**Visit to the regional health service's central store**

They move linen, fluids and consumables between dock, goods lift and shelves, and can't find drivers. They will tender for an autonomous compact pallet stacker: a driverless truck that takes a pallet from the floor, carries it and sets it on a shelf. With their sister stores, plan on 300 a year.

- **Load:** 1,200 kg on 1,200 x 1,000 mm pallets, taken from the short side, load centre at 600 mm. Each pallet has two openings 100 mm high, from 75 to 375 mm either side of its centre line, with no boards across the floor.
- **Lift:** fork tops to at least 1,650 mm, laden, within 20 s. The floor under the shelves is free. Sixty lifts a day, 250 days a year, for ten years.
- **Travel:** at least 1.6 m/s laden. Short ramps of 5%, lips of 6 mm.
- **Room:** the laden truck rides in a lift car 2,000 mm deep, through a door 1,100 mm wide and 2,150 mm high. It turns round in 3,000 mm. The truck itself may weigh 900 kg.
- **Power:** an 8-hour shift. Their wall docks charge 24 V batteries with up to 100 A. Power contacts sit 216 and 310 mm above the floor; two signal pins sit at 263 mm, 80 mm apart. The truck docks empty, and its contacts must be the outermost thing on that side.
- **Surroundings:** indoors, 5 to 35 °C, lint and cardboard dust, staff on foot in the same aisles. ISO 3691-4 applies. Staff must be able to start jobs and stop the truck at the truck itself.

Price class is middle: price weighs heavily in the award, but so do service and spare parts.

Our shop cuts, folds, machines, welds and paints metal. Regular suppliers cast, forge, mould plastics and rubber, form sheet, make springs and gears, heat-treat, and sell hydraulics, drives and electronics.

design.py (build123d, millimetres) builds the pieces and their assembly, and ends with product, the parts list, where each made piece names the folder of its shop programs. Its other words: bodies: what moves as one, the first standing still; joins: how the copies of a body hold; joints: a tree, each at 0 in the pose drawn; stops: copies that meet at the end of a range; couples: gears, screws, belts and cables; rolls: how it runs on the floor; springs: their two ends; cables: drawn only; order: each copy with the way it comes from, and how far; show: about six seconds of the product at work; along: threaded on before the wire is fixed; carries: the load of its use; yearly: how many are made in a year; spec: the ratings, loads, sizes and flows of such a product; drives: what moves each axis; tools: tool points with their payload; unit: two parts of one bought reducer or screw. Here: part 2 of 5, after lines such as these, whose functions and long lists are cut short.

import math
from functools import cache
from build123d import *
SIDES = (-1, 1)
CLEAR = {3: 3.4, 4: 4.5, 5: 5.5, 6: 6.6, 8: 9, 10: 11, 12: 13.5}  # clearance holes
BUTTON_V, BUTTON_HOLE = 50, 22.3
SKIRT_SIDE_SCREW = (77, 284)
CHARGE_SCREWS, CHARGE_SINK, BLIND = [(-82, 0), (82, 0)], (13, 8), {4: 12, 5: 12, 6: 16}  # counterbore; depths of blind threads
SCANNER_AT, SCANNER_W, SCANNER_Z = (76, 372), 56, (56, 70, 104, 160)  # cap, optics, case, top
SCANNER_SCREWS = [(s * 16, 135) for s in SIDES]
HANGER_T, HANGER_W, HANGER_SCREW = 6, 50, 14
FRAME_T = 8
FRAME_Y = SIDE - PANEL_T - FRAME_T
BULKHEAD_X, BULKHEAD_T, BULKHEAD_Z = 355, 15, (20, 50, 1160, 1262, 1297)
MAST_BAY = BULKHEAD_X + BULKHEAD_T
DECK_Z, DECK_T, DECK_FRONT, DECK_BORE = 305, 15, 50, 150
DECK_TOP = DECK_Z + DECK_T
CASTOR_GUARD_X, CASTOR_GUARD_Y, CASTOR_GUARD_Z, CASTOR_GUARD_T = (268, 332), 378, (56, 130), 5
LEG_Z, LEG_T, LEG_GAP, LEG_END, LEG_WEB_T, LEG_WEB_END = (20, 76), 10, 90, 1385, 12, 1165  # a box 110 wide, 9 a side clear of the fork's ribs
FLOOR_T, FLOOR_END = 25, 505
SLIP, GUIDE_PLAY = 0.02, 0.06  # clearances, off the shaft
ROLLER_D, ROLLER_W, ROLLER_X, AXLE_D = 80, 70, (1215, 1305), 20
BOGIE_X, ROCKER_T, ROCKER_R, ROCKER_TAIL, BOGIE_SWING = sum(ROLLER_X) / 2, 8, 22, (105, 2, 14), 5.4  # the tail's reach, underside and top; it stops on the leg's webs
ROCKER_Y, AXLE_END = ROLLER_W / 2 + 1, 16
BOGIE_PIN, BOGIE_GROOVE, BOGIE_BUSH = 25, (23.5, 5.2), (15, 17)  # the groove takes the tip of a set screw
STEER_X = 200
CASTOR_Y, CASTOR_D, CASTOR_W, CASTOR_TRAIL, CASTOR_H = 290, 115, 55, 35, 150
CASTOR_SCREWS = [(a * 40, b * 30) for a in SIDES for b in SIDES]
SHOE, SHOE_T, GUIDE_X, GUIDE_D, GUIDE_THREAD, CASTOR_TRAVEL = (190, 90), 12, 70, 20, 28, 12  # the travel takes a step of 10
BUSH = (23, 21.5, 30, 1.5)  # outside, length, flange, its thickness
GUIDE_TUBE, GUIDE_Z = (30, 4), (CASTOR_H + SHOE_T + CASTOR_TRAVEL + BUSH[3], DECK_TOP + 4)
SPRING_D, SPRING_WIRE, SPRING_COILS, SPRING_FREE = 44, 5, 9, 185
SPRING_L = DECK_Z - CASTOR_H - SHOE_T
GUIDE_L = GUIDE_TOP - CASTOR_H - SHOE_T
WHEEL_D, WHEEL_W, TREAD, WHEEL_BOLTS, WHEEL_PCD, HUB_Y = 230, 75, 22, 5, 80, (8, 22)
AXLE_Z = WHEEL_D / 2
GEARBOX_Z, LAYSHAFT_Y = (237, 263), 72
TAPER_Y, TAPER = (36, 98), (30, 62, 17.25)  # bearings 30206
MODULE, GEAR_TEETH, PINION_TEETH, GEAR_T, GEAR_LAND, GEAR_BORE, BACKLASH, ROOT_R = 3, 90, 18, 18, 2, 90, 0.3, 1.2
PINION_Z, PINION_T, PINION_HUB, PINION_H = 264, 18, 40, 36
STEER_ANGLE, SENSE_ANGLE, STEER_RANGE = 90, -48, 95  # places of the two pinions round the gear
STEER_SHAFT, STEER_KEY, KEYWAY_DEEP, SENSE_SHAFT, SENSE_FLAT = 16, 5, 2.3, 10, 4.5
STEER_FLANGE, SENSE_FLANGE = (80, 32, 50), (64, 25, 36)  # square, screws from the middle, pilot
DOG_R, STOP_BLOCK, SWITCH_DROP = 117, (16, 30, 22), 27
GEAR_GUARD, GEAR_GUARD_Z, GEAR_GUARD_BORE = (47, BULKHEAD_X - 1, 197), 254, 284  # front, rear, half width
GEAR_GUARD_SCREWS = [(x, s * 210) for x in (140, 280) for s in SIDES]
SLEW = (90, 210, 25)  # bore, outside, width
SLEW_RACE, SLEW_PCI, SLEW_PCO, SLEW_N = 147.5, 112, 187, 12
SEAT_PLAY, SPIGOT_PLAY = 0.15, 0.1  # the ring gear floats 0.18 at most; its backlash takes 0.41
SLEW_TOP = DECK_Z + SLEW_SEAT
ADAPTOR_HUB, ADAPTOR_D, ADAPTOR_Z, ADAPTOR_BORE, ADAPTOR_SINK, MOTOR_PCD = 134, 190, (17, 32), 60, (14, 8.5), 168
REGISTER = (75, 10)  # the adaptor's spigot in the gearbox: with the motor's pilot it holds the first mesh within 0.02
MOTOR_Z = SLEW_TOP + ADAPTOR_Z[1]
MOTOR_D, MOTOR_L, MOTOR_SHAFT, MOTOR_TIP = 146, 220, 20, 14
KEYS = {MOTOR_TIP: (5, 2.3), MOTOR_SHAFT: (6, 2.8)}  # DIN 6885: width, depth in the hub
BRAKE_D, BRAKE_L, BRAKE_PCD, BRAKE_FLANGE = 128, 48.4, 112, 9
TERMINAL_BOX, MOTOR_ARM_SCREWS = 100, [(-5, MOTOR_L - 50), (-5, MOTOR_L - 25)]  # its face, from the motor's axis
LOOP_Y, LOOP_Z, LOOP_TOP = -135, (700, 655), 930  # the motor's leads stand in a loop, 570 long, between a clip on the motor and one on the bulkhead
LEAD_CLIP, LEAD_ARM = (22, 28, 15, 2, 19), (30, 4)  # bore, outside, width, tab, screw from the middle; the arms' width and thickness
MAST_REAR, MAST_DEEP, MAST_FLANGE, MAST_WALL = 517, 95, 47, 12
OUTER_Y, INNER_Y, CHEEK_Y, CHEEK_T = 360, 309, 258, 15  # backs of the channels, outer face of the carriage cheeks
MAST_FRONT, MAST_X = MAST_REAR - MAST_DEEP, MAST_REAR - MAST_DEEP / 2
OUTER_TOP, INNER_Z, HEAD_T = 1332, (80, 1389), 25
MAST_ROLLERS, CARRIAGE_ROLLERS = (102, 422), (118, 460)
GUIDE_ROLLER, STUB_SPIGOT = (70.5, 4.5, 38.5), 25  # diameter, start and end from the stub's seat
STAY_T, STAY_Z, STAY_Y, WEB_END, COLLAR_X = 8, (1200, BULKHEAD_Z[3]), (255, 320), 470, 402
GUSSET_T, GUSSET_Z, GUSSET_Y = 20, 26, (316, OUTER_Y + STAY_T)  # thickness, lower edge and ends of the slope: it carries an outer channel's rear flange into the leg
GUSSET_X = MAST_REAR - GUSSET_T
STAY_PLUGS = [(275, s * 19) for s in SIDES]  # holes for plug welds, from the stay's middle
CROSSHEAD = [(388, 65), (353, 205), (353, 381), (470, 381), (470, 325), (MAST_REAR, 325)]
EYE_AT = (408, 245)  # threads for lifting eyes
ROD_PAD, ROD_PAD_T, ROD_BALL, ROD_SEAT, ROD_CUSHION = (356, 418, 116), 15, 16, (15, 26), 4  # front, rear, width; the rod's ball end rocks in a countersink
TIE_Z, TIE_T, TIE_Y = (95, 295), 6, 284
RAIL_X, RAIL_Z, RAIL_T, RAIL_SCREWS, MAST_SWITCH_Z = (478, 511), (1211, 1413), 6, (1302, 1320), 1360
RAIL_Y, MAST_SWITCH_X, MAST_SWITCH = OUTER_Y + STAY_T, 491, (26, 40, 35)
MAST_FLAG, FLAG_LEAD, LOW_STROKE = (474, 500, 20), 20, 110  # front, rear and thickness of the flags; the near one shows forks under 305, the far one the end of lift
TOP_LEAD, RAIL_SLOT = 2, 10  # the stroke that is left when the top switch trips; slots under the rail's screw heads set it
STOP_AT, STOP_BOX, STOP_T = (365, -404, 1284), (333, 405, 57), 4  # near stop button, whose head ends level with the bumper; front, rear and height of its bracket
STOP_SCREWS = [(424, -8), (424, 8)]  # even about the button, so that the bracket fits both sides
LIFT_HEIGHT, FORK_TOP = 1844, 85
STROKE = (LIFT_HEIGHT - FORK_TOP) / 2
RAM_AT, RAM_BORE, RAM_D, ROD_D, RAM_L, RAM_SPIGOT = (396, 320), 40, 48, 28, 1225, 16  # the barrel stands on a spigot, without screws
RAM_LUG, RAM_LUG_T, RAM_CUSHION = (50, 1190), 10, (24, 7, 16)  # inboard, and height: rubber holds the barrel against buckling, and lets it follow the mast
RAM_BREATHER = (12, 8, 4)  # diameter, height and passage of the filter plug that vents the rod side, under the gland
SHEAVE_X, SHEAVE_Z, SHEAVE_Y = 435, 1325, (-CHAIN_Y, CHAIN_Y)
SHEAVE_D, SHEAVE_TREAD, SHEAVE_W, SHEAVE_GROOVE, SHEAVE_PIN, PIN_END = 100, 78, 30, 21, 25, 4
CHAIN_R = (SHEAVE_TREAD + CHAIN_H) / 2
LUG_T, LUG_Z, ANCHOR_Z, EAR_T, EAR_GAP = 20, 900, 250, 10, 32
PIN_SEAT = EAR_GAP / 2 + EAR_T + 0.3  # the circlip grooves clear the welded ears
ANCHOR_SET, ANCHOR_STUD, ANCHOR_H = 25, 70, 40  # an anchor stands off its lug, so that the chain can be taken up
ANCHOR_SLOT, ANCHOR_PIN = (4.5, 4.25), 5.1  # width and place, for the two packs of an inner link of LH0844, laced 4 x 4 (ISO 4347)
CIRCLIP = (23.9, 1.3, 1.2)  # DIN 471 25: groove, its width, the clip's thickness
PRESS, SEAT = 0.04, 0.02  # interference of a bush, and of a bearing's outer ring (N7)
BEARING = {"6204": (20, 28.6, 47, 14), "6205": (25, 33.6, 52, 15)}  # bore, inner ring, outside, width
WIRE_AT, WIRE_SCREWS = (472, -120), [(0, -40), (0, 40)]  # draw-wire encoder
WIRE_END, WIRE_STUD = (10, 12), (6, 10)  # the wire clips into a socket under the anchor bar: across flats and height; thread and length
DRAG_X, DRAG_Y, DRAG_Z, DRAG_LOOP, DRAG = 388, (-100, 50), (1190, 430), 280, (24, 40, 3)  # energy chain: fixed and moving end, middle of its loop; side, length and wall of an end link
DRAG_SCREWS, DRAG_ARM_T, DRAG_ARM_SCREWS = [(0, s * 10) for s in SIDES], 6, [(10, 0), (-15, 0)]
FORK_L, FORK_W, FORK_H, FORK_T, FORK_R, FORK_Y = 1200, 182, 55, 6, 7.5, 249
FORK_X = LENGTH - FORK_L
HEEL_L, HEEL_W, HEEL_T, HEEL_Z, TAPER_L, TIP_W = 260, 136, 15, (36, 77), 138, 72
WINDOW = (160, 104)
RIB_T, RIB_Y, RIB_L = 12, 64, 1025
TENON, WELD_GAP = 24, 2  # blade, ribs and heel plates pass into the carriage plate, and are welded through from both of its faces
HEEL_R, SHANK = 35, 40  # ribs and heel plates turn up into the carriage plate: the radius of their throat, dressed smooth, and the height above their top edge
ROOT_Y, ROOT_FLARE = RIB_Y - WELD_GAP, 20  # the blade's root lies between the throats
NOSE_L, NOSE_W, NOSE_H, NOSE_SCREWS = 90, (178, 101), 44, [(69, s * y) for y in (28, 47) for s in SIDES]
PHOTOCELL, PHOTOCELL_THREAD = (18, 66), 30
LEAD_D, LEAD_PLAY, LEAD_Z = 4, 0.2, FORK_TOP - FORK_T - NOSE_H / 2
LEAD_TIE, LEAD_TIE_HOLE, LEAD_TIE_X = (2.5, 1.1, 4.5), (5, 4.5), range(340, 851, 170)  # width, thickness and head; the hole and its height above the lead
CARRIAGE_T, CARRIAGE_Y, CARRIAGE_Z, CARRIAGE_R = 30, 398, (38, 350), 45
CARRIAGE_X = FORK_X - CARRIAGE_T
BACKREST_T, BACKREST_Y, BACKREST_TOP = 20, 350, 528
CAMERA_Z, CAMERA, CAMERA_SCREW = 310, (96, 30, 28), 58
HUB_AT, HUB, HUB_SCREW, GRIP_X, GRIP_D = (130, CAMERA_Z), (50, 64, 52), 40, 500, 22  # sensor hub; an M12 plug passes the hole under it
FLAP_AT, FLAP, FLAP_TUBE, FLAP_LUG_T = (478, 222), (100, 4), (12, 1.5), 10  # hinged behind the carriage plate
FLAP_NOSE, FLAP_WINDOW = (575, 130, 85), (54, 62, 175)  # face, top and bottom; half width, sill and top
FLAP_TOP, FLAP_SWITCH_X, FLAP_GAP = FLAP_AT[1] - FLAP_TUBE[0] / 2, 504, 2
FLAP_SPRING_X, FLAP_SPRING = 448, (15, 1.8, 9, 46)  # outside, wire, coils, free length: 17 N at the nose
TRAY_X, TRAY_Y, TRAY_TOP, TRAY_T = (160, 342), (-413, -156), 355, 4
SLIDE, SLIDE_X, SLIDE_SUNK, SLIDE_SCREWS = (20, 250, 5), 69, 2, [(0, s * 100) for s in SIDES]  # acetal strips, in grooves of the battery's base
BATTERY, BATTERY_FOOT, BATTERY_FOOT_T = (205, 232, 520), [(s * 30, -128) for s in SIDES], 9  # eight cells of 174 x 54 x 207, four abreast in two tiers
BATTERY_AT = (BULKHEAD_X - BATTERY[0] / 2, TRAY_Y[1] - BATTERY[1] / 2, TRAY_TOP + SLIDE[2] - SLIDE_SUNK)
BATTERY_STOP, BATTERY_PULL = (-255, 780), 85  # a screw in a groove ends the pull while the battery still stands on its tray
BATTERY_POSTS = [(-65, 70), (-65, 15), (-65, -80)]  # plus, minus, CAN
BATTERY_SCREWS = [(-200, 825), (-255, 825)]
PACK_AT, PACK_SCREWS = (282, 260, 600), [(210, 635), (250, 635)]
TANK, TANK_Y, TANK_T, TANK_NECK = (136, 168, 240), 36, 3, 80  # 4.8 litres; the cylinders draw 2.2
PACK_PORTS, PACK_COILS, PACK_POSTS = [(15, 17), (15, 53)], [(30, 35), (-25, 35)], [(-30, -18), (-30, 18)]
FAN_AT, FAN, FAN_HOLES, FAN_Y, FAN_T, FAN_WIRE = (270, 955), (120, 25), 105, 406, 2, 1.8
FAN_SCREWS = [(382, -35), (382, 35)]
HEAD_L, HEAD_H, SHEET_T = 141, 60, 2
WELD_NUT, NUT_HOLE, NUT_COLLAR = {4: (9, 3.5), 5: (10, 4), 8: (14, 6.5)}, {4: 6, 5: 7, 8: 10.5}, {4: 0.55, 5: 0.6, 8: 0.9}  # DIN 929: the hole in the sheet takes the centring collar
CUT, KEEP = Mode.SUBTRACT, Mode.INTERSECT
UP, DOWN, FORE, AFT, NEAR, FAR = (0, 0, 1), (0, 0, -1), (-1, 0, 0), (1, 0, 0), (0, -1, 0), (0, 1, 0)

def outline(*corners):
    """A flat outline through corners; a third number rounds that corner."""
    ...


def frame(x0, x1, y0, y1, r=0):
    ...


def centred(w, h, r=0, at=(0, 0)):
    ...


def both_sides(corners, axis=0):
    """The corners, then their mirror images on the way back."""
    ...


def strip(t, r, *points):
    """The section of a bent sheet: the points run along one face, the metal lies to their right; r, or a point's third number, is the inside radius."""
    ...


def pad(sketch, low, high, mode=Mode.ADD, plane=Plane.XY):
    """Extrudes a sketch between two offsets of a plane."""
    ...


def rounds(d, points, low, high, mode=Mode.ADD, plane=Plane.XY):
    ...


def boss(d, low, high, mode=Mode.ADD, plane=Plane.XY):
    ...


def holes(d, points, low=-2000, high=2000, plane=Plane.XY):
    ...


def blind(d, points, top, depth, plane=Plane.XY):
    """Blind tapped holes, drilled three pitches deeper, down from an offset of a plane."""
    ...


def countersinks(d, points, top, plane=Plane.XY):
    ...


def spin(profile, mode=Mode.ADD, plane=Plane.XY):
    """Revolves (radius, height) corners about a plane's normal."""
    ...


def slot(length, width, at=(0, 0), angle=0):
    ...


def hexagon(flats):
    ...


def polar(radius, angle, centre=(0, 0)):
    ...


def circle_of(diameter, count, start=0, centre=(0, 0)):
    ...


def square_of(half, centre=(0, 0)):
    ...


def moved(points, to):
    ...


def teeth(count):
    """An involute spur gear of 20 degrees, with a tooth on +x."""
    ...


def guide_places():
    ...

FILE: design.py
def make_skirt_lug():
    with BuildPart() as lug:
        pad(frame(-12, 12, -14, DECK_Z - SKIRT_SIDE_SCREW[1]), 0, FRAME_T)
        holes(8, [(0, 0)])
    return lug.part


def make_castor_guard():
    """Keeps feet from the castor, behind the end of the bumper."""
    (x0, x1), half = CASTOR_GUARD_X, (CASTOR_GUARD_Z[1] - CASTOR_GUARD_Z[0]) / 2
    with BuildPart() as guard:
        pad(strip(CASTOR_GUARD_T, CASTOR_GUARD_T, (x1, FRAME_Y), (x1, CASTOR_GUARD_Y), (x0, CASTOR_GUARD_Y), (x0, FRAME_Y)), -half, half)
    return guard.part


def make_leg_bar():
    low, top = LEG_Z
    with BuildPart() as bar:
        pad(outline((MAST_BAY, low), (ROLLER_X[0] - 90, low), (ROLLER_X[0] - 40, low - 5), (ROLLER_X[1] + 30, low - 5), (LEG_END, low + 20), (LEG_END, top, 8), (MAST_BAY, top)), 0, LEG_T)
        holes(BOGIE_PIN, [(BOGIE_X, ROLLER_D / 2)])
        holes(5, [(BOGIE_X, LEG_T / 2)], -top, -ROLLER_D / 2, Plane.XZ)
    return bar.part


def make_leg_web():
    with BuildPart() as web:
        pad(frame(MAST_BAY, LEG_WEB_END, -LEG_GAP / 2, LEG_GAP / 2), 0, LEG_WEB_T)
    return web.part


def make_leg_toe():
    with BuildPart() as toe:
        pad(frame(-LEG_GAP / 2, LEG_GAP / 2, LEG_Z[0] + 16, LEG_Z[1] - 4), 0, LEG_WEB_T)
    return toe.part


def make_floor_plate():
    half = FORK_Y - LEG_GAP / 2 - LEG_T
    with BuildPart() as plate:
        pad(frame(MAST_BAY, FLOOR_END, -half, half), 0, FLOOR_T)
        holes(6, moved(WIRE_SCREWS, WIRE_AT))
    return plate.part


def make_mast_foot():
    """Notched under the lowest mast roller; the gusset closes the notch."""
    leg, track, half = FORK_Y + LEG_GAP / 2 + LEG_T, OUTER_Y - MAST_WALL, 30
    notch = [(MAST_X - half, leg), (MAST_X - half, track, 2), (GUSSET_X, track)]
    with BuildPart() as foot:
        pad(outline((MAST_BAY, leg), *notch, (GUSSET_X, FRAME_Y), (MAST_BAY, FRAME_Y)), 0, FLOOR_T)
        holes(RAM_SPIGOT, [RAM_AT])
    return foot.part


def make_mast_gusset():
    """Stands on edge behind the foot, and is welded to the leg down both of its faces."""
    leg, top, under = FORK_Y + LEG_GAP / 2 + LEG_T, LEG_Z[1], LEG_Z[1] - FLOOR_T
    with BuildPart() as gusset:
        pad(outline((leg, top), (leg, GUSSET_Z), (GUSSET_Y[0], GUSSET_Z), (GUSSET_Y[1], under, GUSSET_T), (FRAME_Y, under), (FRAME_Y, top)), 0, GUSSET_T)
    return gusset.part


def slide_places():
    return [(BATTERY_AT[0] + s * SLIDE_X, sum(TRAY_Y) / 2) for s in SIDES]


def make_slide_strip():
    with BuildPart() as slide:
        pad(centred(*SLIDE[:2], 8), 0, SLIDE[2])
        holes(CLEAR[4], SLIDE_SCREWS)
        countersinks(4, SLIDE_SCREWS, SLIDE[2])
    return slide.part


def make_battery_tray():
    (x0, x1), (y0, y1) = TRAY_X, TRAY_Y
    with BuildPart() as tray:
        pad(strip(TRAY_T, TRAY_T, (x0, DECK_TOP), (x0, TRAY_TOP), (x1, TRAY_TOP), (x1, DECK_TOP)), -y1, -y0, plane=Plane.XZ)
        holes(NUT_HOLE[8], moved(BATTERY_FOOT, BATTERY_AT))
        holes(4, [p for at in slide_places() for p in moved(SLIDE_SCREWS, at)])
        holes(36, [guide_places()[1]])  # way to the castor's guide
    return tray.part


# Load rollers and castors

def make_load_roller():
    r, w, seat, deep = ROLLER_D / 2, ROLLER_W / 2, BEARING["6204"][2] - SEAT, BEARING["6204"][3]
    with BuildPart() as roller:
        spin([(seat / 2, -w), (r, -w, 3), (r, w, 3), (seat / 2, w), (seat / 2, w - deep), (20, w - deep), (20, deep - w), (seat / 2, deep - w)])
    return roller.part


def make_bearing_ring(size, outer):
    bore, middle, outside, width = BEARING[size]
    with BuildPart() as ring:
        if outer:
            spin([(outside / 2 - 4.3, 0), (outside / 2, 0), (outside / 2, width), (outside / 2 - 4.3, width), (outside / 2 - 4.3, width - 0.3), (middle / 2 + 0.05, width - 0.3), (middle / 2 + 0.05, 0.3), (outside / 2 - 4.3, 0.3)])
        else:
            spin([(bore / 2, 0), (middle / 2, 0), (middle / 2, width), (bore / 2, width)])
    return ring.part


def make_ring(bore, outside, t):
    with BuildPart() as ring:
        boss(outside, 0, t)
        holes(bore, [(0, 0)])
    return ring.part


def make_load_axle():
    """Pressed into both rockers, up to its shoulders."""
    r, end, half = (AXLE_D - SLIP) / 2, (AXLE_END + PRESS) / 2, ROCKER_Y + ROCKER_T
    with BuildPart() as axle:
        spin(both_sides([(r, ROCKER_Y - 0.5), (r - 0.5, ROCKER_Y), (end, ROCKER_Y), (end, half - 0.5), (end - 0.5, half), (0, half)], axis=1))
    return axle.part


def make_rocker():
    """Two of them carry a pair of load rollers, and share the leg's load between them."""
    (tail, low, top), r, end = ROCKER_TAIL, ROCKER_R, ROLLER_X[1] - BOGIE_X + ROCKER_R
    with BuildPart() as rocker:
        pad(outline((-tail, low), (-end - 4, low, 4), (-end, -r, 14), (end, -r, 20), (end, r, 20), (-end, r, 10), (20 - tail, top, 10), (-tail, top)), 0, ROCKER_T)
        holes(AXLE_END, [(x - BOGIE_X, 0) for x in ROLLER_X])
        holes(BOGIE_BUSH[1], [(0, 0)])
    return rocker.part


def make_bogie_pin():
    """Sits in a leg bar; its thread takes a puller."""
    r, journal, reach, (groove, wide) = (BOGIE_PIN - SLIP) / 2, (BOGIE_BUSH[0] - GUIDE_PLAY) / 2, LEG_GAP / 2 - ROCKER_Y, BOGIE_GROOVE
    near, far = (LEG_T - wide) / 2, (LEG_T + wide) / 2
    with BuildPart() as pin:
        spin([(0, -reach), (journal - 0.5, -reach), (journal, 0.5 - reach), (journal, 0), (r - 0.5, 0), (r, 0.5), (r, near), (groove / 2, near), (groove / 2, far), (r, far), (r, LEG_T), (0, LEG_T)])
        holes(8, [(0, 0)])
    return pin.part


def make_castor_plate():
    with BuildPart() as plate:
        pad(centred(100, 85, 10), CASTOR_H - 10, CASTOR_H)
        spin([(0, CASTOR_H - 10), (26, CASTOR_H - 10), (26, CASTOR_H - 14), (30, CASTOR_H - 18), (26, CASTOR_H - 22), (0, CASTOR_H - 22)])
        holes(8, CASTOR_SCREWS)
    return plate.part


def make_castor_fork():
    top, axle, half = CASTOR_H - 10.5, CASTOR_D / 2, CASTOR_W / 2 + 1
    with BuildPart() as fork:
        spin([(0, top - 20), (38, top - 20), (38, top), (26.05, top), (26.05, top - 3.5), (30.05, top - 7.5), (26.05, top - 11.55), (0, top - 11.55)])
        for low in (half, -half - 6):
            pad(outline((22, top - 14), (-30, top - 14), (-CASTOR_TRAIL - 20, axle - 16, 14), (-CASTOR_TRAIL + 12, axle - 16, 14)), low, low + 6, plane=Plane.XZ)
        rounds(20, [(-CASTOR_TRAIL, axle)], -half - 9, half + 9, plane=Plane.XZ)
    return fork.part


def make_castor_wheel():
    r, w = CASTOR_D / 2, CASTOR_W / 2
    with BuildPart() as wheel:
        spin([(10.03, -w - 0.9), (22, -w - 0.9), (22, 5 - w), (r - 15, 5 - w), (r - 15, -w), (r, -w, 5), (r, w, 5), (r - 15, w), (r - 15, w - 5), (22, w - 5), (22, w + 0.9), (10.03, w + 0.9)])
    return wheel.part


def make_castor_shoe():
    with BuildPart() as shoe:
        pad(centred(*SHOE, 12), 0, SHOE_T)
        holes(CLEAR[8], CASTOR_SCREWS)
        holes(CLEAR[10], [(s * GUIDE_X, 0) for s in SIDES])
    return shoe.part


def make_castor_guide():
    top, r = GUIDE_L, (GUIDE_D - GUIDE_PLAY) / 2
    with BuildPart() as guide:
        spin([(0, 0), (r - 0.5, 0), (r, 0.5), (r, top - 0.5), (r - 0.5, top), (0, top)])
        blind(10, [(0, 0)], top, GUIDE_THREAD)
        blind(10, [(0, 0)], 0, GUIDE_THREAD, Plane.YX)
    return guide.part


def make_guide_tube():
    """Welded through the deck, with a bush at each end."""
    return make_ring(BUSH[0], GUIDE_TUBE[0], GUIDE_Z[1] - GUIDE_Z[0])


def make_castor_spring():
    return make_ring(SPRING_D - 2 * SPRING_WIRE, SPRING_D, SPRING_L)


def make_guide_bush():
    outside, length, flange, t = BUSH
    with BuildPart() as bush:
        boss(flange, -t, 0)
        boss(outside + PRESS, 0, length - t)
        holes(GUIDE_D, [(0, 0)])
    return bush.part


# Drive unit: about the steering axis, with heights from the floor. WHEEL_PLANE has the axle as its normal, toward the gearbox.

WHEEL_PLANE = Plane((0, 0, AXLE_Z), x_dir=AFT, z_dir=FAR)


def make_drive_tyre():
    r, w = WHEEL_D / 2, WHEEL_W / 2
    with BuildPart() as tyre:
        spin([(r - TREAD, -w), (r, -w, 8), (r, w, 8), (r - TREAD, w)])
    return tyre.part


def make_drive_rim():
    r, w = WHEEL_D / 2 - TREAD - SLIP, WHEEL_W / 2
    with BuildPart() as rim:
        spin([(22.5, HUB_Y[0] - 12), (r - 12, HUB_Y[0] - 12, 6), (r - 9, -w), (r, -w), (r, w), (r - 9, w), (r - 12, HUB_Y[0], 6), (22.5, HUB_Y[0])])
        holes(CLEAR[12], circle_of(WHEEL_PCD, WHEEL_BOLTS))
    return rim.part


def make_gearbox_case():
    low, top = GEARBOX_Z
    (near, far), (_, seat, wide) = TAPER_Y, TAPER
    with BuildPart() as case:
        spin([(0, HUB_Y[1] + 2), (44, HUB_Y[1] + 2), (48, 43), (76, 43, 4), (76, 104, 8), (48, 110), (44, 122, 4), (0, 122)], plane=WHEEL_PLANE)
        pad(frame(-48, 48, 43, 104, 16), AXLE_Z, low)
        rounds(150, [(0, 0)], low, top)
        rounds(134, [(0, LAYSHAFT_Y)], low, top)
        boss(GEAR_BORE - SPIGOT_PLAY, top, SLEW_TOP - 2)  # spigot through the ring gear and the slewing bearing
        boss(REGISTER[0], SLEW_TOP - REGISTER[1] - 2, SLEW_TOP, CUT)
        spin([(0, HUB_Y[1] + 2), (27.5, HUB_Y[1] + 2), (27.5, near - 2), (seat / 2, near - 2), (seat / 2, near + wide), (66, near + wide), (66, far), (seat / 2, far), (seat / 2, far + wide), (0, far + wide + 1)], CUT, WHEEL_PLANE)
        rounds(36, [(0, LAYSHAFT_Y + 3)], AXLE_Z, AXLE_Z + 70, CUT)
        rounds(20.1, [(0, LAYSHAFT_Y)], AXLE_Z, top - 6, CUT)
        rounds(123, [(0, LAYSHAFT_Y)], low + 3, low + 13, CUT)
        boss(30, low + 3, SLEW_TOP, CUT)
        holes(8, circle_of(SLEW_PCI, SLEW_N), top - 12, top)
    return case.part


def make_wheel_shaft():
    """With its hub flange and the crown wheel, whose teeth are left out"""
    (face, back), (near, far), (bore, _, wide) = HUB_Y, TAPER_Y, TAPER
    with BuildPart() as shaft:
        spin([(0, face - 10), (22.45, face - 10), (22.45, face), (54, face), (54, back), (20, back), (20, near), (bore / 2, near), (bore / 2, near + wide), (20, near + wide), (20, near + wide + 1), (62, near + wide + 1), (62, LAYSHAFT_Y - 15.5), (42, LAYSHAFT_Y - 10.5),
              (20, LAYSHAFT_Y - 10.5), (20, far), (bore / 2, far), (bore / 2, far + wide - 1), (0, far + wide - 1)])
        holes(12, circle_of(WHEEL_PCD, WHEEL_BOLTS), face, back)
    return shaft.part


def make_taper_cup():
    _, outside, wide = TAPER
    with BuildPart() as cup:
        spin([(23.55, 0), (outside / 2, 0), (outside / 2, wide - 3), (27.55, wide - 3)])
    return cup.part


def make_taper_cone():
    bore, _, wide = TAPER
    with BuildPart() as cone:
        spin([(bore / 2, 2), (24.06, 2), (27.5, wide - 3), (27.5, wide - 1), (20, wide - 1), (20, wide), (bore / 2, wide)])
    return cone.part


def make_shaft_seal():
    with BuildPart() as seal:
        spin([(20.02, 0), (27.5, 0), (27.5, 7), (26, 7), (26, 2), (22, 2), (22, 6), (20.02, 6)])
    return seal.part


def make_layshaft():
    """Bevel pinion below, helical wheel above, drawn without teeth"""
    low = GEARBOX_Z[0]
    with BuildPart() as shaft:
        spin([(0, AXLE_Z + 43), (10, AXLE_Z + 43), (14.5, AXLE_Z + 61), (14.5, AXLE_Z + 69.9), (10, AXLE_Z + 69.9), (10, low + 3.1), (59.8, low + 3.1), (59.8, low + 12.9), (10, low + 12.9), (10, low + 19), (0, low + 19)])
    return shaft.part


def key_section(d, play=0):
    """A parallel key in a shaft; with play, its way in the hub."""
    wide, deep = KEYS[d]
    return frame(0, d / 2 + deep - 0.3 * (not play), -(wide + play) / 2, (wide + play) / 2)


def make_motor_pinion():
    low = GEARBOX_Z[0]
    with BuildPart() as pinion:
        boss(23.8, low + 3.5, low + 30)
        holes(MOTOR_TIP, [(0, 0)], low + 14, low + 30)
        pad(key_section(MOTOR_TIP, SLIP), low + 14, low + 30, CUT)
    return pinion.part


def make_motor_case():
    pilot = (ADAPTOR_BORE - SLIP) / 2
    with BuildPart() as case:
        spin([(0, -4), (pilot - 0.5, -4), (pilot, -3.5), (pilot, 0), (ADAPTOR_D / 2 - 2, 0), (ADAPTOR_D / 2 - 2, 12), (MOTOR_D / 2, 12), (MOTOR_D / 2, MOTOR_L, 4), (0, MOTOR_L)])
        for z in range(36, MOTOR_L - 30, 14):
            spin([(MOTOR_D / 2 - 5, z), (MOTOR_D / 2, z), (MOTOR_D / 2, z + 7), (MOTOR_D / 2 - 5, z + 7)], CUT)
        pad(frame(-TERMINAL_BOX, -60, -36, 36, 4), MOTOR_L - 65, MOTOR_L - 10)
        holes(5, MOTOR_ARM_SCREWS, -TERMINAL_BOX, 10 - TERMINAL_BOX, Plane.YZ)
        boss(126, 20, MOTOR_L - 22, CUT)
        holes(MOTOR_SHAFT + 0.1, [(0, 0)])
        holes(CLEAR[8], circle_of(MOTOR_PCD, 4, 45))
        holes(6, circle_of(BRAKE_PCD, 3, 90), MOTOR_L - 16, MOTOR_L)
    return case.part


def make_motor_stator():
    with BuildPart() as stator:
        spin([(39, 55), (43, 55), (43, 30, 6), (59, 30, 6), (59, 55), (63, 55), (63, 165), (59, 165), (59, 190, 6), (43, 190, 6), (43, 165), (39, 165)])
    return stator.part


def make_motor_rotor():
    r, end, tip, top = (MOTOR_SHAFT - SLIP) / 2, (MOTOR_TIP - SLIP) / 2, GEARBOX_Z[0] + 15 - MOTOR_Z, MOTOR_L + BRAKE_FLANGE + BRAKE_L - 1
    with BuildPart() as rotor:
        spin([(0, tip), (end - 1, tip), (end, tip + 1), (end, tip + 15), (r, tip + 15), (r, 20.1), (14, 20.1), (14, 55), (38.4, 55), (38.4, 165), (14, 165), (14, MOTOR_L - 22.1), (r, MOTOR_L - 22.1), (r, top), (0, top)])
        pad(key_section(MOTOR_TIP), tip + 2, tip + 15)
        pad(key_section(MOTOR_SHAFT), MOTOR_L + BRAKE_FLANGE + 2, MOTOR_L + BRAKE_FLANGE + 18)
    return rotor.part


def make_brake_flange():
    """The steel face that the linings run on."""
    with BuildPart() as flange:
        boss(BRAKE_D, -BRAKE_FLANGE, 0)
        holes(40, [(0, 0)])
        holes(6.4, circle_of(BRAKE_PCD, 3, 90))
    return flange.part


def make_brake_body():
    with BuildPart() as body:
        spin([(19, 9.4), (BRAKE_D / 2, 9.4), (BRAKE_D / 2, BRAKE_L, 1.5), (19, BRAKE_L)])
        rounds(10, circle_of(BRAKE_PCD, 3, 90), 0, 10)
        holes(6.4, circle_of(BRAKE_PCD, 3, 90))
        holes(4, circle_of(68, 2), BRAKE_L - 10, BRAKE_L)
    return body.part


def make_brake_disc():
    """Drawn as one with the keyed hub on whose splines it slides"""
    r = MOTOR_SHAFT / 2
    with BuildPart() as disc:
        spin([(r, 0.2), (49, 0.2), (49, 9.2), (17, 9.2), (17, 20), (r, 20)])
        pad(key_section(MOTOR_SHAFT, SLIP), 0, 20, CUT)
    return disc.part


def make_motor_encoder():
    with BuildPart() as encoder:
        pad(slot(80, 40), 0, 4)
        spin([(0, 0), (27, 0), (27, 28, 4), (0, 28)])
        holes(CLEAR[4], circle_of(68, 2))
    return encoder.part


def make_motor_adaptor():
    (step, top), spigot, low = ADAPTOR_Z, (REGISTER[0] - SLIP) / 2, -REGISTER[1]
    with BuildPart() as adaptor:
        spin([(ADAPTOR_BORE / 2, low), (spigot - 1, low), (spigot, low + 1), (spigot, 0), (ADAPTOR_HUB / 2 - 1, 0), (ADAPTOR_HUB / 2, 1), (ADAPTOR_HUB / 2, step), (ADAPTOR_D / 2, step), (ADAPTOR_D / 2, top - 1), (ADAPTOR_D / 2 - 1, top), (ADAPTOR_BORE / 2 + 1, top), (ADAPTOR_BORE / 2, top - 1)])
        holes(CLEAR[8], circle_of(SLEW_PCI, SLEW_N))
        holes(ADAPTOR_SINK[0], circle_of(SLEW_PCI, SLEW_N), top - ADAPTOR_SINK[1], top)
        holes(8, circle_of(MOTOR_PCD, 4, 45))
    return adaptor.part


def make_motor_arm():
    """Stands on the terminal box, and holds the leads on the steering axis."""
    (wide, t), z = LEAD_ARM, LOOP_Z[0] - MOTOR_Z
    x, y = -TERMINAL_BOX - t, LEAD_CLIP[1] / 2 + t
    with BuildPart() as arm:
        pad(strip(t, t, (x, -y), (x, y), (8, y)), z - wide / 2, z + wide / 2)
        pad(frame(-y, y - 2.5 * t, MOTOR_ARM_SCREWS[0][1] - 10, z), x, x + t, plane=Plane.YZ)
        holes(CLEAR[5], MOTOR_ARM_SCREWS, plane=Plane.YZ)
        holes(6, [(-LEAD_CLIP[4], z)], plane=Plane.XZ)
    return arm.part


def make_lead_arm():
    wide, t = LEAD_ARM
    with BuildPart() as arm:
        pad(frame(STEER_X - 8, BULKHEAD_X, -wide / 2, wide / 2), 0, t)
        holes(6, [(STEER_X + LEAD_CLIP[4], 0)])
    return arm.part


def make_lead_clip():
    """Band and rubber lining are drawn as one"""
    bore, outside, wide, t, screw = LEAD_CLIP
    with BuildPart() as clip:
        rounds(outside, [(0, outside / 2)], -wide / 2, wide / 2, plane=Plane.XZ)
        pad(frame(0, screw + 7, -wide / 2, wide / 2), 0, t)
        holes(bore, [(0, outside / 2)], plane=Plane.XZ)
        holes(6.4, [(screw, 0)])
    return clip.part


def make_slewing_outer_ring():
    (_, outside, wide), p = SLEW, SLEW_RACE / 2 + 0.25
    with BuildPart() as ring:
        spin([(p, 0), (outside / 2, 0), (outside / 2, wide), (p, wide), (p, wide / 2 + 7), (p + 7, wide / 2), (p, wide / 2 - 7)])
        holes(CLEAR[8], circle_of(SLEW_PCO, SLEW_N, 15))
        holes(14, circle_of(SLEW_PCO, SLEW_N, 15), 0, 8.6)
    return ring.part


def make_slewing_inner_ring():
    (bore, _, wide), p = SLEW, SLEW_RACE / 2
    with BuildPart() as ring:
        spin([(bore / 2, 0), (p - 0.25, 0), (p - 0.25, wide / 2 - 7), (p, wide / 2 - 7), (p + 7, wide / 2), (p, wide / 2 + 7), (p - 0.25, wide / 2 + 7), (p - 0.25, wide), (bore / 2, wide)])
        holes(CLEAR[8], circle_of(SLEW_PCI, SLEW_N))
    return ring.part


def make_ring_gear():
    with BuildPart() as gear:
        pad(teeth(GEAR_TEETH), 0, GEAR_T)
        boss(ADAPTOR_HUB, GEAR_T, GEAR_T + GEAR_LAND)
        holes(GEAR_BORE, [(0, 0)])
        holes(CLEAR[8], circle_of(SLEW_PCI, SLEW_N))
        holes(10, [polar(DOG_R, STEER_ANGLE)])
    return gear.part

def make_steering_stop():
    with BuildPart() as stop:
        pad(centred(*STOP_BLOCK[:2]), -STOP_BLOCK[2], 0)
    return stop.part


def make_gear_guard():
    """A tray under both pinions; it comes off downward, over the gearbox."""
    (front, rear, y), low, t = GEAR_GUARD, GEAR_GUARD_Z, SHEET_T
    (x0, _), *_, (x1, ear) = GEAR_GUARD_SCREWS
    top = DECK_Z - 2.5 * t
    with BuildPart() as guard:
        pad(strip(t, t, (y, top), (y, low), (-y, low), (-y, top)), front + 2.5 * t, rear, plane=Plane.YZ)
        pad(strip(t, t, *both_sides([(ear + 10, DECK_Z - t), (y, DECK_Z - t), (y, low)])), x0 - 15, x1 + 15, plane=Plane.YZ)
        pad(strip(t, t, (rear, low), (front, low), (front, DECK_Z)), 2.5 * t - y, y - 2.5 * t, plane=Plane.XZ)
        holes(GEAR_GUARD_BORE, [(STEER_X, 0)])
        holes(CLEAR[5], GEAR_GUARD_SCREWS)
    return guard.part


def pinion(bore, key):
    with BuildPart() as wheel:
        pad(teeth(PINION_TEETH), 0, PINION_T)
        boss(PINION_HUB, PINION_T, PINION_H)
        holes(bore, [(0, 0)])
        if key:  # DIN 6885
            pad(frame(0, bore / 2 + KEYWAY_DEEP, -key / 2, key / 2), 0, PINION_H, CUT)
        holes(6, [(0, (PINION_T + PINION_H) / 2)], -PINION_HUB, 0, Plane.YZ)
    return wheel.part


def make_steering_pinion():
    return pinion(STEER_SHAFT, STEER_KEY)


def make_encoder_pinion():
    return pinion(SENSE_SHAFT, 0)


def make_steering_motor():
    side, screws, pilot = STEER_FLANGE
    with BuildPart() as motor:
        boss(pilot - SLIP, -12, 0)
        pad(centred(side, side, 8), 0, 10)
        boss(70, 10, 92)  # planetary gearhead
        pad(centred(60, 60, 7), 92, 200)
        boss(56, 200, 222)  # encoder cap
        pad(frame(-44, -30, -12, 12), 165, 195)  # plugs
        holes(STEER_SHAFT + 0.06, [(0, 0)], -12, 30)
        holes(26, [(0, 0)], 20, 30)
        holes(CLEAR[6], square_of(screws))
    return motor.part


def make_steering_shaft():
    low = PINION_Z - DECK_TOP
    with BuildPart() as shaft:
        boss(STEER_SHAFT - SLIP, low, 20.05)
        boss(25, 20.05, 29.95)
        pad(frame(0, STEER_SHAFT / 2 + 2, 0.02 - STEER_KEY / 2, STEER_KEY / 2 - 0.02), low + 3, low + PINION_H - 3)
    return shaft.part


def make_steering_encoder():
    side, screws, pilot = SENSE_FLANGE
    with BuildPart() as encoder:
        boss(pilot - SLIP, -10, 0)
        pad(centred(side, side, 6), 0, 6)
        spin([(0, 6), (28, 6), (28, 56, 4), (0, 56)])
        holes(SENSE_SHAFT + 0.06, [(0, 0)], -10, 20)
        holes(18, [(0, 0)], 12, 20)
        holes(CLEAR[6], square_of(screws))
    return encoder.part


def make_encoder_shaft():
    with BuildPart() as shaft:
        boss(SENSE_SHAFT - SLIP, PINION_Z + 12 - DECK_TOP, 12.05)
        boss(17, 12.05, 19.95)
        pad(frame(-SENSE_SHAFT, -SENSE_FLAT, -SENSE_SHAFT, SENSE_SHAFT), PINION_Z - DECK_TOP, PINION_Z + PINION_H - DECK_TOP, CUT)
    return shaft.part


def make_barrel_sensor(d, length, nut):
    """A threaded sensor with its face on z = 0, and its lock nut."""
    with BuildPart() as sensor:
        boss(d, 0, length)
        pad(hexagon(d + 5), nut, nut + 4)
    return sensor.part


def make_scanner_hanger():
    back = -SCANNER_W / 2 - HANGER_T
    with BuildPart() as hanger:
        pad(strip(HANGER_T, HANGER_T, (back, SCANNER_Z[2] + 6), (back, DECK_Z), (18, DECK_Z)), -HANGER_W / 2, HANGER_W / 2, plane=Plane.XZ)
        holes(6, [(0, s * HANGER_SCREW) for s in SIDES])
        holes(CLEAR[5], SCANNER_SCREWS, plane=Plane.YZ)
    return hanger.part


def make_scanner():
    _, low, case, top = SCANNER_Z
    with BuildPart() as scanner:
        pad(centred(SCANNER_W, SCANNER_W, 5), case, top)
        spin([(0, low), (19, low), (25, case), (0, case)])
        holes(5, SCANNER_SCREWS, -SCANNER_W / 2, 10 - SCANNER_W / 2, Plane.YZ)
    return scanner.part


def make_scanner_cap():
    with BuildPart() as cap:
        pad(centred(SCANNER_W, SCANNER_W, 10), *SCANNER_Z[:2])
        pad(centred(32, 7, 2, (0, sum(SCANNER_Z[:2]) / 2)), SCANNER_W / 2 - 1, SCANNER_W, CUT, Plane.YZ)
    return cap.part


# Mast. A channel has its back on y = 0 and opens toward +y; heights are from the floor.

def channel(low, top):
    half, inside = MAST_DEEP / 2, MAST_DEEP / 2 - MAST_WALL
    pad(outline(*both_sides([(inside, MAST_WALL), (inside, MAST_FLANGE), (half, MAST_FLANGE), (half, 0)])), low, top)


def rail_screws():
    return [(MAST_SWITCH_X - 2, z) for z in RAIL_SCREWS]


def outer_channel(s):
    with BuildPart() as upright:
        channel(LEG_Z[1], OUTER_TOP)
        holes(6, [(s * (MAST_X - x), z) for x, z in rail_screws()], -MAST_WALL, 0, Plane.XZ)
    return upright.part


def make_near_outer_channel():
    return outer_channel(-1)


def make_far_outer_channel():
    return outer_channel(1)


def make_inner_channel():
    with BuildPart() as upright:
        channel(*INNER_Z)
        holes(STUB_SPIGOT, [(0, z) for z in MAST_ROLLERS], plane=Plane.XZ)
    return upright.part


def make_mast_web():
    with BuildPart() as web:
        pad(frame(MAST_BAY, WEB_END, LEG_Z[1], BULKHEAD_Z[2]), 0, STAY_T)
    return web.part


def make_mast_stay():
    x, y, half = BULKHEAD_X - STAY_T, OUTER_Y + STAY_T, (STAY_Z[1] - STAY_Z[0]) / 2
    with BuildPart() as stay:
        pad(strip(STAY_T, 10, (x, STAY_Y[0]), (x, STAY_Y[1]), (x + y - STAY_Y[1], y), (MAST_REAR, y)), -half, half)
        holes(8, STAY_PLUGS, plane=Plane.YZ)
    return stay.part


def make_mast_collar():
    """Backs the mouth of an outer channel, where the top roller bears at full lift."""
    with BuildPart() as collar:
        pad(frame(COLLAR_X, MAST_REAR, STAY_Z[1], OUTER_TOP), 0, STAY_T)
        holes(CLEAR[6], rail_screws())
        holes(5, moved(STOP_SCREWS, (0, STOP_AT[2])))
    return collar.part


def make_stop_bracket():
    (front, rear, high), face, foot = STOP_BOX, STOP_AT[1], -OUTER_Y - STAY_T - STOP_T
    with BuildPart() as bracket:
        pad(strip(STOP_T, STOP_T, (STOP_SCREWS[0][0] + 12, foot), (rear, foot), (rear, face), (front, face), (front, face + 44)), -high / 2, high / 2)
        holes(BUTTON_HOLE, [(STOP_AT[0], 0)], plane=Plane.XZ)
        holes(CLEAR[5], STOP_SCREWS, plane=Plane.XZ)
    return bracket.part


def switch_screws():
    return [(0, s * 12) for s in SIDES]


def make_switch_rail():
    with BuildPart() as rail:
        pad(frame(*RAIL_X, *RAIL_Z, 3), 0, RAIL_T)
        for at in rail_screws():
            pad(slot(RAIL_SLOT, CLEAR[6], at, 90), 0, RAIL_T, CUT)
        holes(4, moved(switch_screws(), (MAST_SWITCH_X, MAST_SWITCH_Z)))
    return rail.part


def make_mast_switch():
    with BuildPart() as switch:
        pad(centred(*MAST_SWITCH[:2], 3), 0, MAST_SWITCH[2])
        holes(CLEAR[4], switch_screws())
        holes(8, switch_screws(), 20, MAST_SWITCH[2])
    return switch.part


def flag(below, above):
    front, rear, t = MAST_FLAG
    with BuildPart() as bar:
        pad(frame(front, rear, -below, above), 0, t)
    return bar.part


def make_mast_flag():
    """Stands before the near switch only while the forks are at travelling height or lower."""
    return flag(LOW_STROKE, FLAG_LEAD)


def make_top_flag():
    """Its upper edge trips the far switch just before the pistons meet their stops."""
    return flag(FLAG_LEAD, TOP_LEAD)


def make_crosshead():
    with BuildPart() as head:
        pad(outline(*both_sides([(*c, 8) for c in CROSSHEAD], axis=1)), 0, HEAD_T)
        holes(28, [(RAM_AT[0], s * RAM_AT[1]) for s in SIDES])
        holes(12, [(EYE_AT[0], s * EYE_AT[1]) for s in SIDES])
    return head.part


def make_rod_pad():
    """Drawn about the rod."""
    (front, rear, wide), (hole, seat) = ROD_PAD, ROD_SEAT
    with BuildPart() as plate:
        pad(frame(front - RAM_AT[0], rear - RAM_AT[0], -wide / 2, wide / 2, 8), 0, ROD_PAD_T)
        holes(hole, [(0, 0)])
        spin([(0, 0), (seat / 2, 0), (0, seat / 2)], CUT)
    return plate.part


def make_mast_tie():
    with BuildPart() as tie:
        pad(frame(-TIE_Y, TIE_Y, *TIE_Z), 0, TIE_T)
    return tie.part


def make_sheave_ear():
    top = INNER_Z[1] - SHEAVE_Z
    with BuildPart() as ear:
        pad(outline((-42, top), (-26, -28, 18), (26, -28, 18), (42, top)), 0, EAR_T)
        holes(SHEAVE_PIN, [(0, 0)])
    return ear.part


def make_sheave():
    bore, r, tread, w, groove = (BEARING["6205"][2] - SEAT) / 2, SHEAVE_D / 2, SHEAVE_TREAD / 2, SHEAVE_W / 2, SHEAVE_GROOVE / 2
    with BuildPart() as sheave:
        spin([(bore, -w), (r, -w), (r, -groove), (tread, -groove), (tread, groove), (r, groove), (r, w), (bore + 0.5, w), (bore, w - 0.5)])
    return sheave.part


def make_sheave_pin():
    r, seat, (groove, wide, _) = (SHEAVE_PIN - SLIP) / 2, PIN_SEAT, CIRCLIP
    end = [(r, seat), (groove / 2, seat), (groove / 2, seat + wide), (r, seat + wide), (r, seat + PIN_END - 0.5), (r - 0.5, seat + PIN_END), (0, seat + PIN_END)]
    with BuildPart() as pin:
        spin(both_sides(end, axis=1))
    return pin.part


def make_circlip():
    with BuildPart() as clip:
        rounds(30, [(-1, 0)], 0, CIRCLIP[2])
        pad(frame(10, 16.5, -6, 6, 2), 0, CIRCLIP[2])
        holes(CIRCLIP[0], [(0, 0)])
        pad(frame(0, 20, -1, 1), 0, CIRCLIP[2], CUT)
        holes(2, [(14, s * 3.5) for s in SIDES])
    return clip.part


def make_guide_stub():
    """The welded pin of a combined bearing, with its side-thrust roller."""
    _, start, end = GUIDE_ROLLER
    with BuildPart() as stub:
        spin([(0, -MAST_WALL), (STUB_SPIGOT / 2 - 0.05, -MAST_WALL), (STUB_SPIGOT / 2 - 0.05, 0), (22, 0), (22, start - 0.05), (18, start - 0.05), (18, end - 5.95), (21, end - 5.95), (21, end - 2), (0, end - 2)])
        pad(centred(12, 20, 3), end - 2, end + 0.2)
    return stub.part


def make_guide_roller():
    d, start, end = GUIDE_ROLLER
    with BuildPart() as roller:
        spin([(18.03, start), (d / 2, start, 1), (d / 2, end - 2, 1), (21.5, end - 2), (21.5, end - 6), (18.03, end - 6)])
    return roller.part


def make_ram_barrel():
    top, lug, spigot = RAM_L - 50, (-RAM_LUG[0], RAM_LUG[1] - LEG_Z[1]), RAM_SPIGOT / 2 - 0.1
    plug, proud, vent = RAM_BREATHER
    with BuildPart() as barrel:
        spin([(0, -14), (spigot - 1, -14), (spigot, -13), (spigot, 0), (13, 0), (RAM_D / 2, 5), (RAM_D / 2, RAM_L, 2), (0, RAM_L)])
        pad(frame(lug[0] - 16, 0, lug[1] - 20, lug[1] + 20, 4), -RAM_LUG_T / 2, RAM_LUG_T / 2, plane=Plane.YZ)
        rounds(22, [(0, 75)], 0, RAM_D / 2 + 6, plane=Plane.XZ)  # port with the hose-burst valve
        rounds(plug, [(0, top)], 0, RAM_D / 2 + proud, plane=Plane.XZ)  # breather
        spin([(0, 30), (17, 30), (17, top - 40 - STROKE), (RAM_BORE / 2, top - 40 - STROKE), (RAM_BORE / 2, top), (ROD_D / 2 + 0.04, top), (ROD_D / 2 + 0.04, RAM_L), (0, RAM_L)], CUT)
        holes(8, [(0, 75)], 0, RAM_D, Plane.XZ)
        holes(vent, [(0, top)], (ROD_D + vent) / 2, RAM_D, Plane.XZ)
        holes(RAM_CUSHION[2], [lug], plane=Plane.YZ)
    return barrel.part


def make_ram_cushion():
    """One of a pair, whose bonded steel sleeves meet in the lug."""
    outside, t, neck = RAM_CUSHION
    with BuildPart() as cushion:
        boss(neck, 0, RAM_LUG_T / 2)
        boss(outside, RAM_LUG_T / 2, RAM_LUG_T / 2 + t)
        holes(8.4, [(0, 0)])
    return cushion.part


def rod_ball():
    """Height of the ball's centre above the cylinder's foot."""
    return INNER_Z[1] - ROD_PAD_T + ROD_SEAT[1] / 2 - ROD_BALL * math.sqrt(2) - LEG_Z[1]


def rod_top():
    return rod_ball() + math.sqrt(ROD_BALL ** 2 - 6 ** 2)


def make_ram_rod():
    low, top, r = RAM_L - 90 - STROKE, rod_top(), ROD_D / 2
    on_ball = [(x, rod_ball() + math.sqrt(ROD_BALL ** 2 - x ** 2)) for x in (r, 10, 6)]
    with BuildPart() as rod:
        with BuildSketch(Plane.XZ):
            with BuildLine():
                Polyline(on_ball[-1], (6, top - 26), (0, top - 26), (0, low), (r, low), on_ball[0])
                ThreePointArc(*on_ball)
            make_face()
        revolve(axis=Axis.Z)
        boss(RAM_BORE - 0.08, low, low + 40)
    return rod.part


def make_chain_lug():
    at = SHEAVE_X - CHAIN_R
    with BuildPart() as lug:
        pad(outline((MAST_BAY, -35), (at + 22, -22, 10), (at + 22, 22, 10), (MAST_BAY, 35)), 0, LUG_T)
        holes(CLEAR[12], [(at, 0)])
    return lug.part


def make_chain_anchor():
    with BuildPart() as anchor:
        pad(centred(18, 26, 3), 0, ANCHOR_H)
        boss(12, -ANCHOR_STUD, 0)
        for s in SIDES:
            pad(centred(18, ANCHOR_SLOT[0], at=(0, s * ANCHOR_SLOT[1])), 18, ANCHOR_H, CUT)
        rounds(ANCHOR_PIN, [(0, 31)], -14.5, 14.5, plane=Plane.XZ)
    return anchor.part


def make_cable_lug():
    with BuildPart() as lug:
        pad(frame(MAST_BAY, DRAG_X + DRAG[0] / 2, -DRAG[1] / 2, DRAG[1] / 2), 0, DRAG_ARM_T)
        holes(5, moved(DRAG_SCREWS, (DRAG_X, 0)))
    return lug.part


def make_cable_arm():
    """Reaches over the mast tie, so it is screwed on once the carriage is in the mast."""
    y = DRAG_Y[1] - DRAG[0] / 2
    with BuildPart() as arm:
        pad(strip(DRAG_ARM_T, DRAG_ARM_T, (DRAG_X - DRAG[0] / 2, y), (CARRIAGE_X, y), (CARRIAGE_X, DRAG_ARM_SCREWS[-1][0] - 12)), -DRAG[1] / 2, DRAG[1] / 2)
        holes(5, moved(DRAG_SCREWS, (DRAG_X, 0)), plane=Plane.XZ)
        holes(CLEAR[6], DRAG_ARM_SCREWS, CARRIAGE_X - DRAG_ARM_T, CARRIAGE_X, Plane.YZ)
    return arm.part


def make_end_link():
    """Ends the energy chain; the cable is tied to it."""
    side, length, wall = DRAG
    with BuildPart() as link:
        pad(centred(side, length), 0, side)
        pad(centred(side - 2 * wall, length), wall, side, CUT)
        holes(CLEAR[5], DRAG_SCREWS)
    return link.part


def make_wire_encoder():
    with BuildPart() as encoder:
        pad(centred(56, 96, 5), 0, 4)
        pad(centred(56, 60, 5), 4, 60)
        boss(12, 60, 72)
        holes(CLEAR[6], WIRE_SCREWS)
    return encoder.part


def make_wire_end():
    with BuildPart() as end:
        pad(hexagon(WIRE_END[0]), -WIRE_END[1], 0)
        boss(WIRE_STUD[0], 0, WIRE_STUD[1])
    return end.part


# Carriage and forks. A fork is drawn from its heel, about its middle.

def carriage_screws():
    return [(s * CAMERA_SCREW, CAMERA_Z) for s in SIDES] + [(HUB_AT[0] + s * HUB_SCREW, HUB_AT[1]) for s in SIDES]


def make_carriage_plate():
    """Each fork is let into a notch of its own section."""
    (low, top), shank, heel = CARRIAGE_Z, FORK_TOP - FORK_T + SHANK, RIB_Y + RIB_T + HEEL_T
    notch = moved(both_sides([(-heel, low), (-heel, shank), (-ROOT_Y, shank), (-ROOT_Y, FORK_TOP)]), (FORK_Y, 0))
    with BuildPart() as plate:
        pad(outline(*both_sides([*notch, (CARRIAGE_Y, low, 6), (CARRIAGE_Y, top, CARRIAGE_R)])), 0, CARRIAGE_T)
        pad(centred(CAMERA[0] - 10, CAMERA[1] + 10, 8, (0, CAMERA_Z)), 0, CARRIAGE_T, CUT)
        pad(frame(-FLAP_WINDOW[0], FLAP_WINDOW[0], *FLAP_WINDOW[1:], 4), 0, CARRIAGE_T, CUT)
        holes(5, carriage_screws())
    return plate.part


def make_backrest():
    with BuildPart() as plate:
        pad(outline(*both_sides([(BACKREST_Y, CARRIAGE_Z[1]), (BACKREST_Y, BACKREST_TOP, 10)])), 0, BACKREST_T)
        holes(6, moved(DRAG_ARM_SCREWS, (0, DRAG_Z[1])))
    return plate.part


def make_carriage_cheek():
    with BuildPart() as cheek:
        pad(outline((MAST_X - 35, INNER_Z[0] + 3, 15), (CARRIAGE_X, INNER_Z[0] + 3), (CARRIAGE_X, CARRIAGE_ROLLERS[1] + 38), (MAST_X - 35, CARRIAGE_ROLLERS[1] + 38, 15)), 0, CHEEK_T)
        holes(STUB_SPIGOT, [(MAST_X, z) for z in CARRIAGE_ROLLERS])
    return cheek.part


def make_anchor_bar():
    at, half = SHEAVE_X + CHAIN_R, CHEEK_Y - CHEEK_T
    with BuildPart() as bar:
        pad(frame(FLAP_SPRING_X - 12, CARRIAGE_X, -half, half), 0, LUG_T)
        holes(CLEAR[12], [(at, y) for y in SHEAVE_Y])
        holes(GRIP_D, [(GRIP_X, HUB_AT[0])])
        holes(WIRE_STUD[0], [WIRE_AT])
        holes(8, [(FLAP_SPRING_X, 0)])
        holes(12, [(FLAP_SWITCH_X, 0)])
    return bar.part


def make_fork_blade():
    half, flat, end = FORK_W / 2, FORK_W / 2 - FORK_T - FORK_R, FORK_L - TAPER_L
    with BuildPart() as blade:
        pad(strip(FORK_T, FORK_R, (-half, -FORK_H), (-half, 0), (half, 0), (half, -FORK_H)), HEEL_L, end, plane=Plane.YZ)
        pad(outline(*both_sides([(-TENON, ROOT_Y), (HEEL_R, ROOT_Y), (HEEL_R + ROOT_FLARE, HEEL_W / 2), (HEEL_L - 20, HEEL_W / 2), (HEEL_L, flat), (end, flat), (FORK_L, TIP_W / 2, 8)], axis=1)), -FORK_T, 0)
        pad(centred(*WINDOW, 8, (sum(ROLLER_X) / 2 - FORK_X, 0)), -FORK_T, 0, CUT)
        holes(CLEAR[5], moved(NOSE_SCREWS, (end, 0)))
        countersinks(5, moved(NOSE_SCREWS, (end, 0)), 0)
    return blade.part


def throat(top):
    """The corners by which a top edge turns up into the carriage plate."""
    return [(0, top, HEEL_R), (0, top + SHANK), (-TENON, top + SHANK)]


def make_fork_rib():
    with BuildPart() as rib:
        pad(outline((-TENON, FORK_TOP - FORK_H), (RIB_L - 150, FORK_TOP - FORK_H), (RIB_L, FORK_TOP - 30), (RIB_L, FORK_TOP - FORK_T), *throat(FORK_TOP - FORK_T)), 0, RIB_T)
        holes(LEAD_TIE_HOLE[0], [(x, LEAD_Z + LEAD_TIE_HOLE[1]) for x in LEAD_TIE_X])
    return rib.part


def make_heel_plate():
    (low, top), end = HEEL_Z, HEEL_L - 3
    with BuildPart() as plate:
        pad(outline((-TENON, low), (end, low), (end, top - 17), (end - 24, top), *throat(top)), 0, HEEL_T)
    return plate.part


def make_lead_tie():
    """Runs through its hole, over the lead and round the rib's lower edge; y from the rib's face."""
    (wide, t, head), low, out = LEAD_TIE, FORK_TOP - FORK_H, LEAD_D + 2 * LEAD_PLAY
    top = LEAD_Z + out / 2 + LEAD_PLAY
    with BuildSketch() as band:
        add(bundle := outline((-RIB_T, low), (0, low), (out, LEAD_Z - out / 2), (out, top, LEAD_D / 2), (-RIB_T, top)))
        offset(amount=t)
    with BuildPart() as tie:
        pad(band.sketch, -wide / 2, wide / 2, plane=Plane.YZ)
        pad(frame(t, t + head, low + head, low + 2 * head), -head / 2, head / 2, plane=Plane.YZ)
        pad(bundle, -head, head, CUT, Plane.YZ)
    return tie.part


def nose_outline():
    return outline(*both_sides([(1, NOSE_W[0] / 2, 3), (NOSE_L, NOSE_W[1] / 2, 10)], axis=1))


def make_fork_nose():
    with BuildPart() as nose:
        pad(nose_outline(), -NOSE_H, 0)
        blind(5, NOSE_SCREWS, 0, BLIND[5])
        holes(PHOTOCELL[0], [(0, -NOSE_H / 2)], plane=Plane.YZ)
        holes(PHOTOCELL[0] + 2, [(0, -NOSE_H / 2)], 0, NOSE_L - PHOTOCELL_THREAD, Plane.YZ)
    return nose.part


def make_depth_camera():
    w, h, deep = CAMERA
    with BuildPart() as camera:
        pad(centred(2 * CAMERA_SCREW + 14, h - 10, 4), 0, 3)
        pad(centred(w, h, 8), 0, deep)
        rounds(14, [(-28, 0), (0, 0), (28, 0)], -3, 0)
        holes(CLEAR[5], [(s * CAMERA_SCREW, 0) for s in SIDES])
    return camera.part


def make_sensor_hub():
    w, h, deep = HUB
    with BuildPart() as hub:
        pad(centred(2 * HUB_SCREW + 14, 20, 4), 0, 3)
        pad(centred(w, h, 4), 0, deep)
        holes(CLEAR[5], [(s * HUB_SCREW, 0) for s in SIDES])
    return hub.part


def make_flap_lug():
    top = ANCHOR_Z - FLAP_AT[1]
    with BuildPart() as lug:
        pad(outline(*both_sides([(15, top), (13, -13, 10)])), 0, FLAP_LUG_T)
        holes(8, [(0, 0)])
    return lug.part


def make_flap_tube():
    with BuildPart() as tube:
        boss(FLAP_TUBE[0], -FLAP[0] / 2, FLAP[0] / 2)
        holes(FLAP_TUBE[0] - 2 * FLAP_TUBE[1], [(0, 0)])
    return tube.part


def make_pallet_flap():
    """Its spring holds it against the back of the carriage plate, with the nose 25 proud of the heel at the height of a pallet's blocks.
    Pushed 7 it leaves its switch; at 25 it is flush, and the pallet bears on the plate."""
    (wide, t), (nose, top, low) = FLAP, FLAP_NOSE
    corners = [(FLAP_SPRING_X - 10, FLAP_TOP), (CARRIAGE_X, FLAP_TOP), (CARRIAGE_X, FLAP_WINDOW[2] - t), (nose, top), (nose, low)]
    with BuildPart() as flap:
        pad(strip(t, t, *corners), 2 - wide / 2, wide / 2 - 2, plane=Plane.XZ)
        holes(6, [(FLAP_SPRING_X, 0)])
    return flap.part


def make_flap_spring():
    return make_ring(FLAP_SPRING[0] - 2 * FLAP_SPRING[1], FLAP_SPRING[0], ANCHOR_Z - FLAP_TOP)


# Battery, power pack and controls

def battery_bosses():
    return [(y - BATTERY_AT[1], z - BATTERY_AT[2]) for y, z in BATTERY_SCREWS]


def make_battery():
    (deep, wide, high), tray, stop = BATTERY, TRAY_TOP - BATTERY_AT[2], (BATTERY_STOP[0] - BATTERY_AT[1] + BATTERY_PULL / 2, BATTERY_STOP[1] - BATTERY_AT[2])
    with BuildPart() as battery:
        pad(centred(deep, wide, 5), 0, high)
        pad(frame(-50, 50, -wide / 2 - 24, 5 - wide / 2, 5), tray, tray + BATTERY_FOOT_T)
        for s in SIDES:
            pad(centred(SLIDE[0] + 1, wide, at=(s * SLIDE_X, 0)), 0, SLIDE_SUNK, CUT)
        pad(centred(90, 22, 10, (0, 90)), wide / 2 - 6, wide / 2, CUT, Plane.XZ)  # hand grip, low so that it slides and doesn't tip
        pad(slot(BATTERY_PULL + 10, 10, stop), deep / 2 - 7, deep / 2, CUT, Plane.YZ)
        rounds(22, BATTERY_POSTS, high, high + 14)
        holes(CLEAR[8], BATTERY_FOOT)
        holes(8, battery_bosses(), deep / 2 - 16, deep / 2, Plane.YZ)
    return battery.part


def pack_bosses():
    return [(y - PACK_AT[1], z - PACK_AT[2]) for y, z in PACK_SCREWS]


def make_power_pack():
    back = BULKHEAD_X - PACK_AT[0]
    with BuildPart() as pack:
        pad(frame(-66, back, -66, 66, 6), 0, 70)  # valve block on the gear pump
        spin([(0, 70), (57, 70), (57, 250, 10), (0, 250)])
        boss(TANK_NECK, -8, 0)  # spigot for the tank
        boss(TANK_NECK + 6, -14, -8)
        rounds(34, PACK_COILS, -115, -66, plane=Plane.YZ)  # holding valve, lowering valve
        rounds(22, PACK_PORTS, 66, 80, plane=Plane.XZ)
        holes(8, PACK_PORTS, 50, 80, Plane.XZ)
        rounds(12, PACK_POSTS, 250, 264)
        holes(10, pack_bosses(), back - 20, back, Plane.YZ)
    return pack.part


def make_oil_tank():
    deep, wide, high = TANK
    with BuildPart() as tank:
        pad(centred(deep, wide, 15, (0, TANK_Y)), -high, 0)
        pad(centred(deep - 2 * TANK_T, wide - 2 * TANK_T, 15 - TANK_T, (0, TANK_Y)), TANK_T - high, -8, CUT)
        boss(TANK_NECK, -8, 0, CUT)
        rounds(34, [(0, TANK_Y + wide / 2 - 25)], 0, 20)  # filler with breather, behind the far panel
    return tank.part


def make_fan_bracket():
    x, half = FAN_AT[0], FAN[0] / 2 + 6
    with BuildPart() as bracket:
        pad(strip(FAN_T, FAN_T, (x - half, FAN_Y), (BULKHEAD_X, FAN_Y), (BULKHEAD_X, FAN_SCREWS[0][0] - 12)), -half, half)
        holes(FAN[0] - 4, [(x, 0)], plane=Plane.XZ)
        holes(CLEAR[4], square_of(FAN_HOLES / 2, (x, 0)), plane=Plane.XZ)
        holes(CLEAR[5], FAN_SCREWS, plane=Plane.YZ)
    return bracket.part


def make_fan():
    """Its impeller is drawn at rest, as one with the frame"""
    side, t = FAN
    with BuildPart() as fan:
        pad(centred(side, side, 6), -t, 0)
        holes(side - 4, [(0, 0)])
        boss(44, -t, 0)
        for angle in range(0, 360, 90):
            pad(Rot(0, 0, angle + 45) * frame(0, side / 2, -2, 2), -3, 0)
        for k in range(7):
            pad(outline(polar(20, k * 360 / 7), polar(55, k * 360 / 7 + 15), polar(55, k * 360 / 7 + 48), polar(20, k * 360 / 7 + 35)), 8 - t, 10 - t)
        holes(4, square_of(FAN_HOLES / 2))
    return fan.part
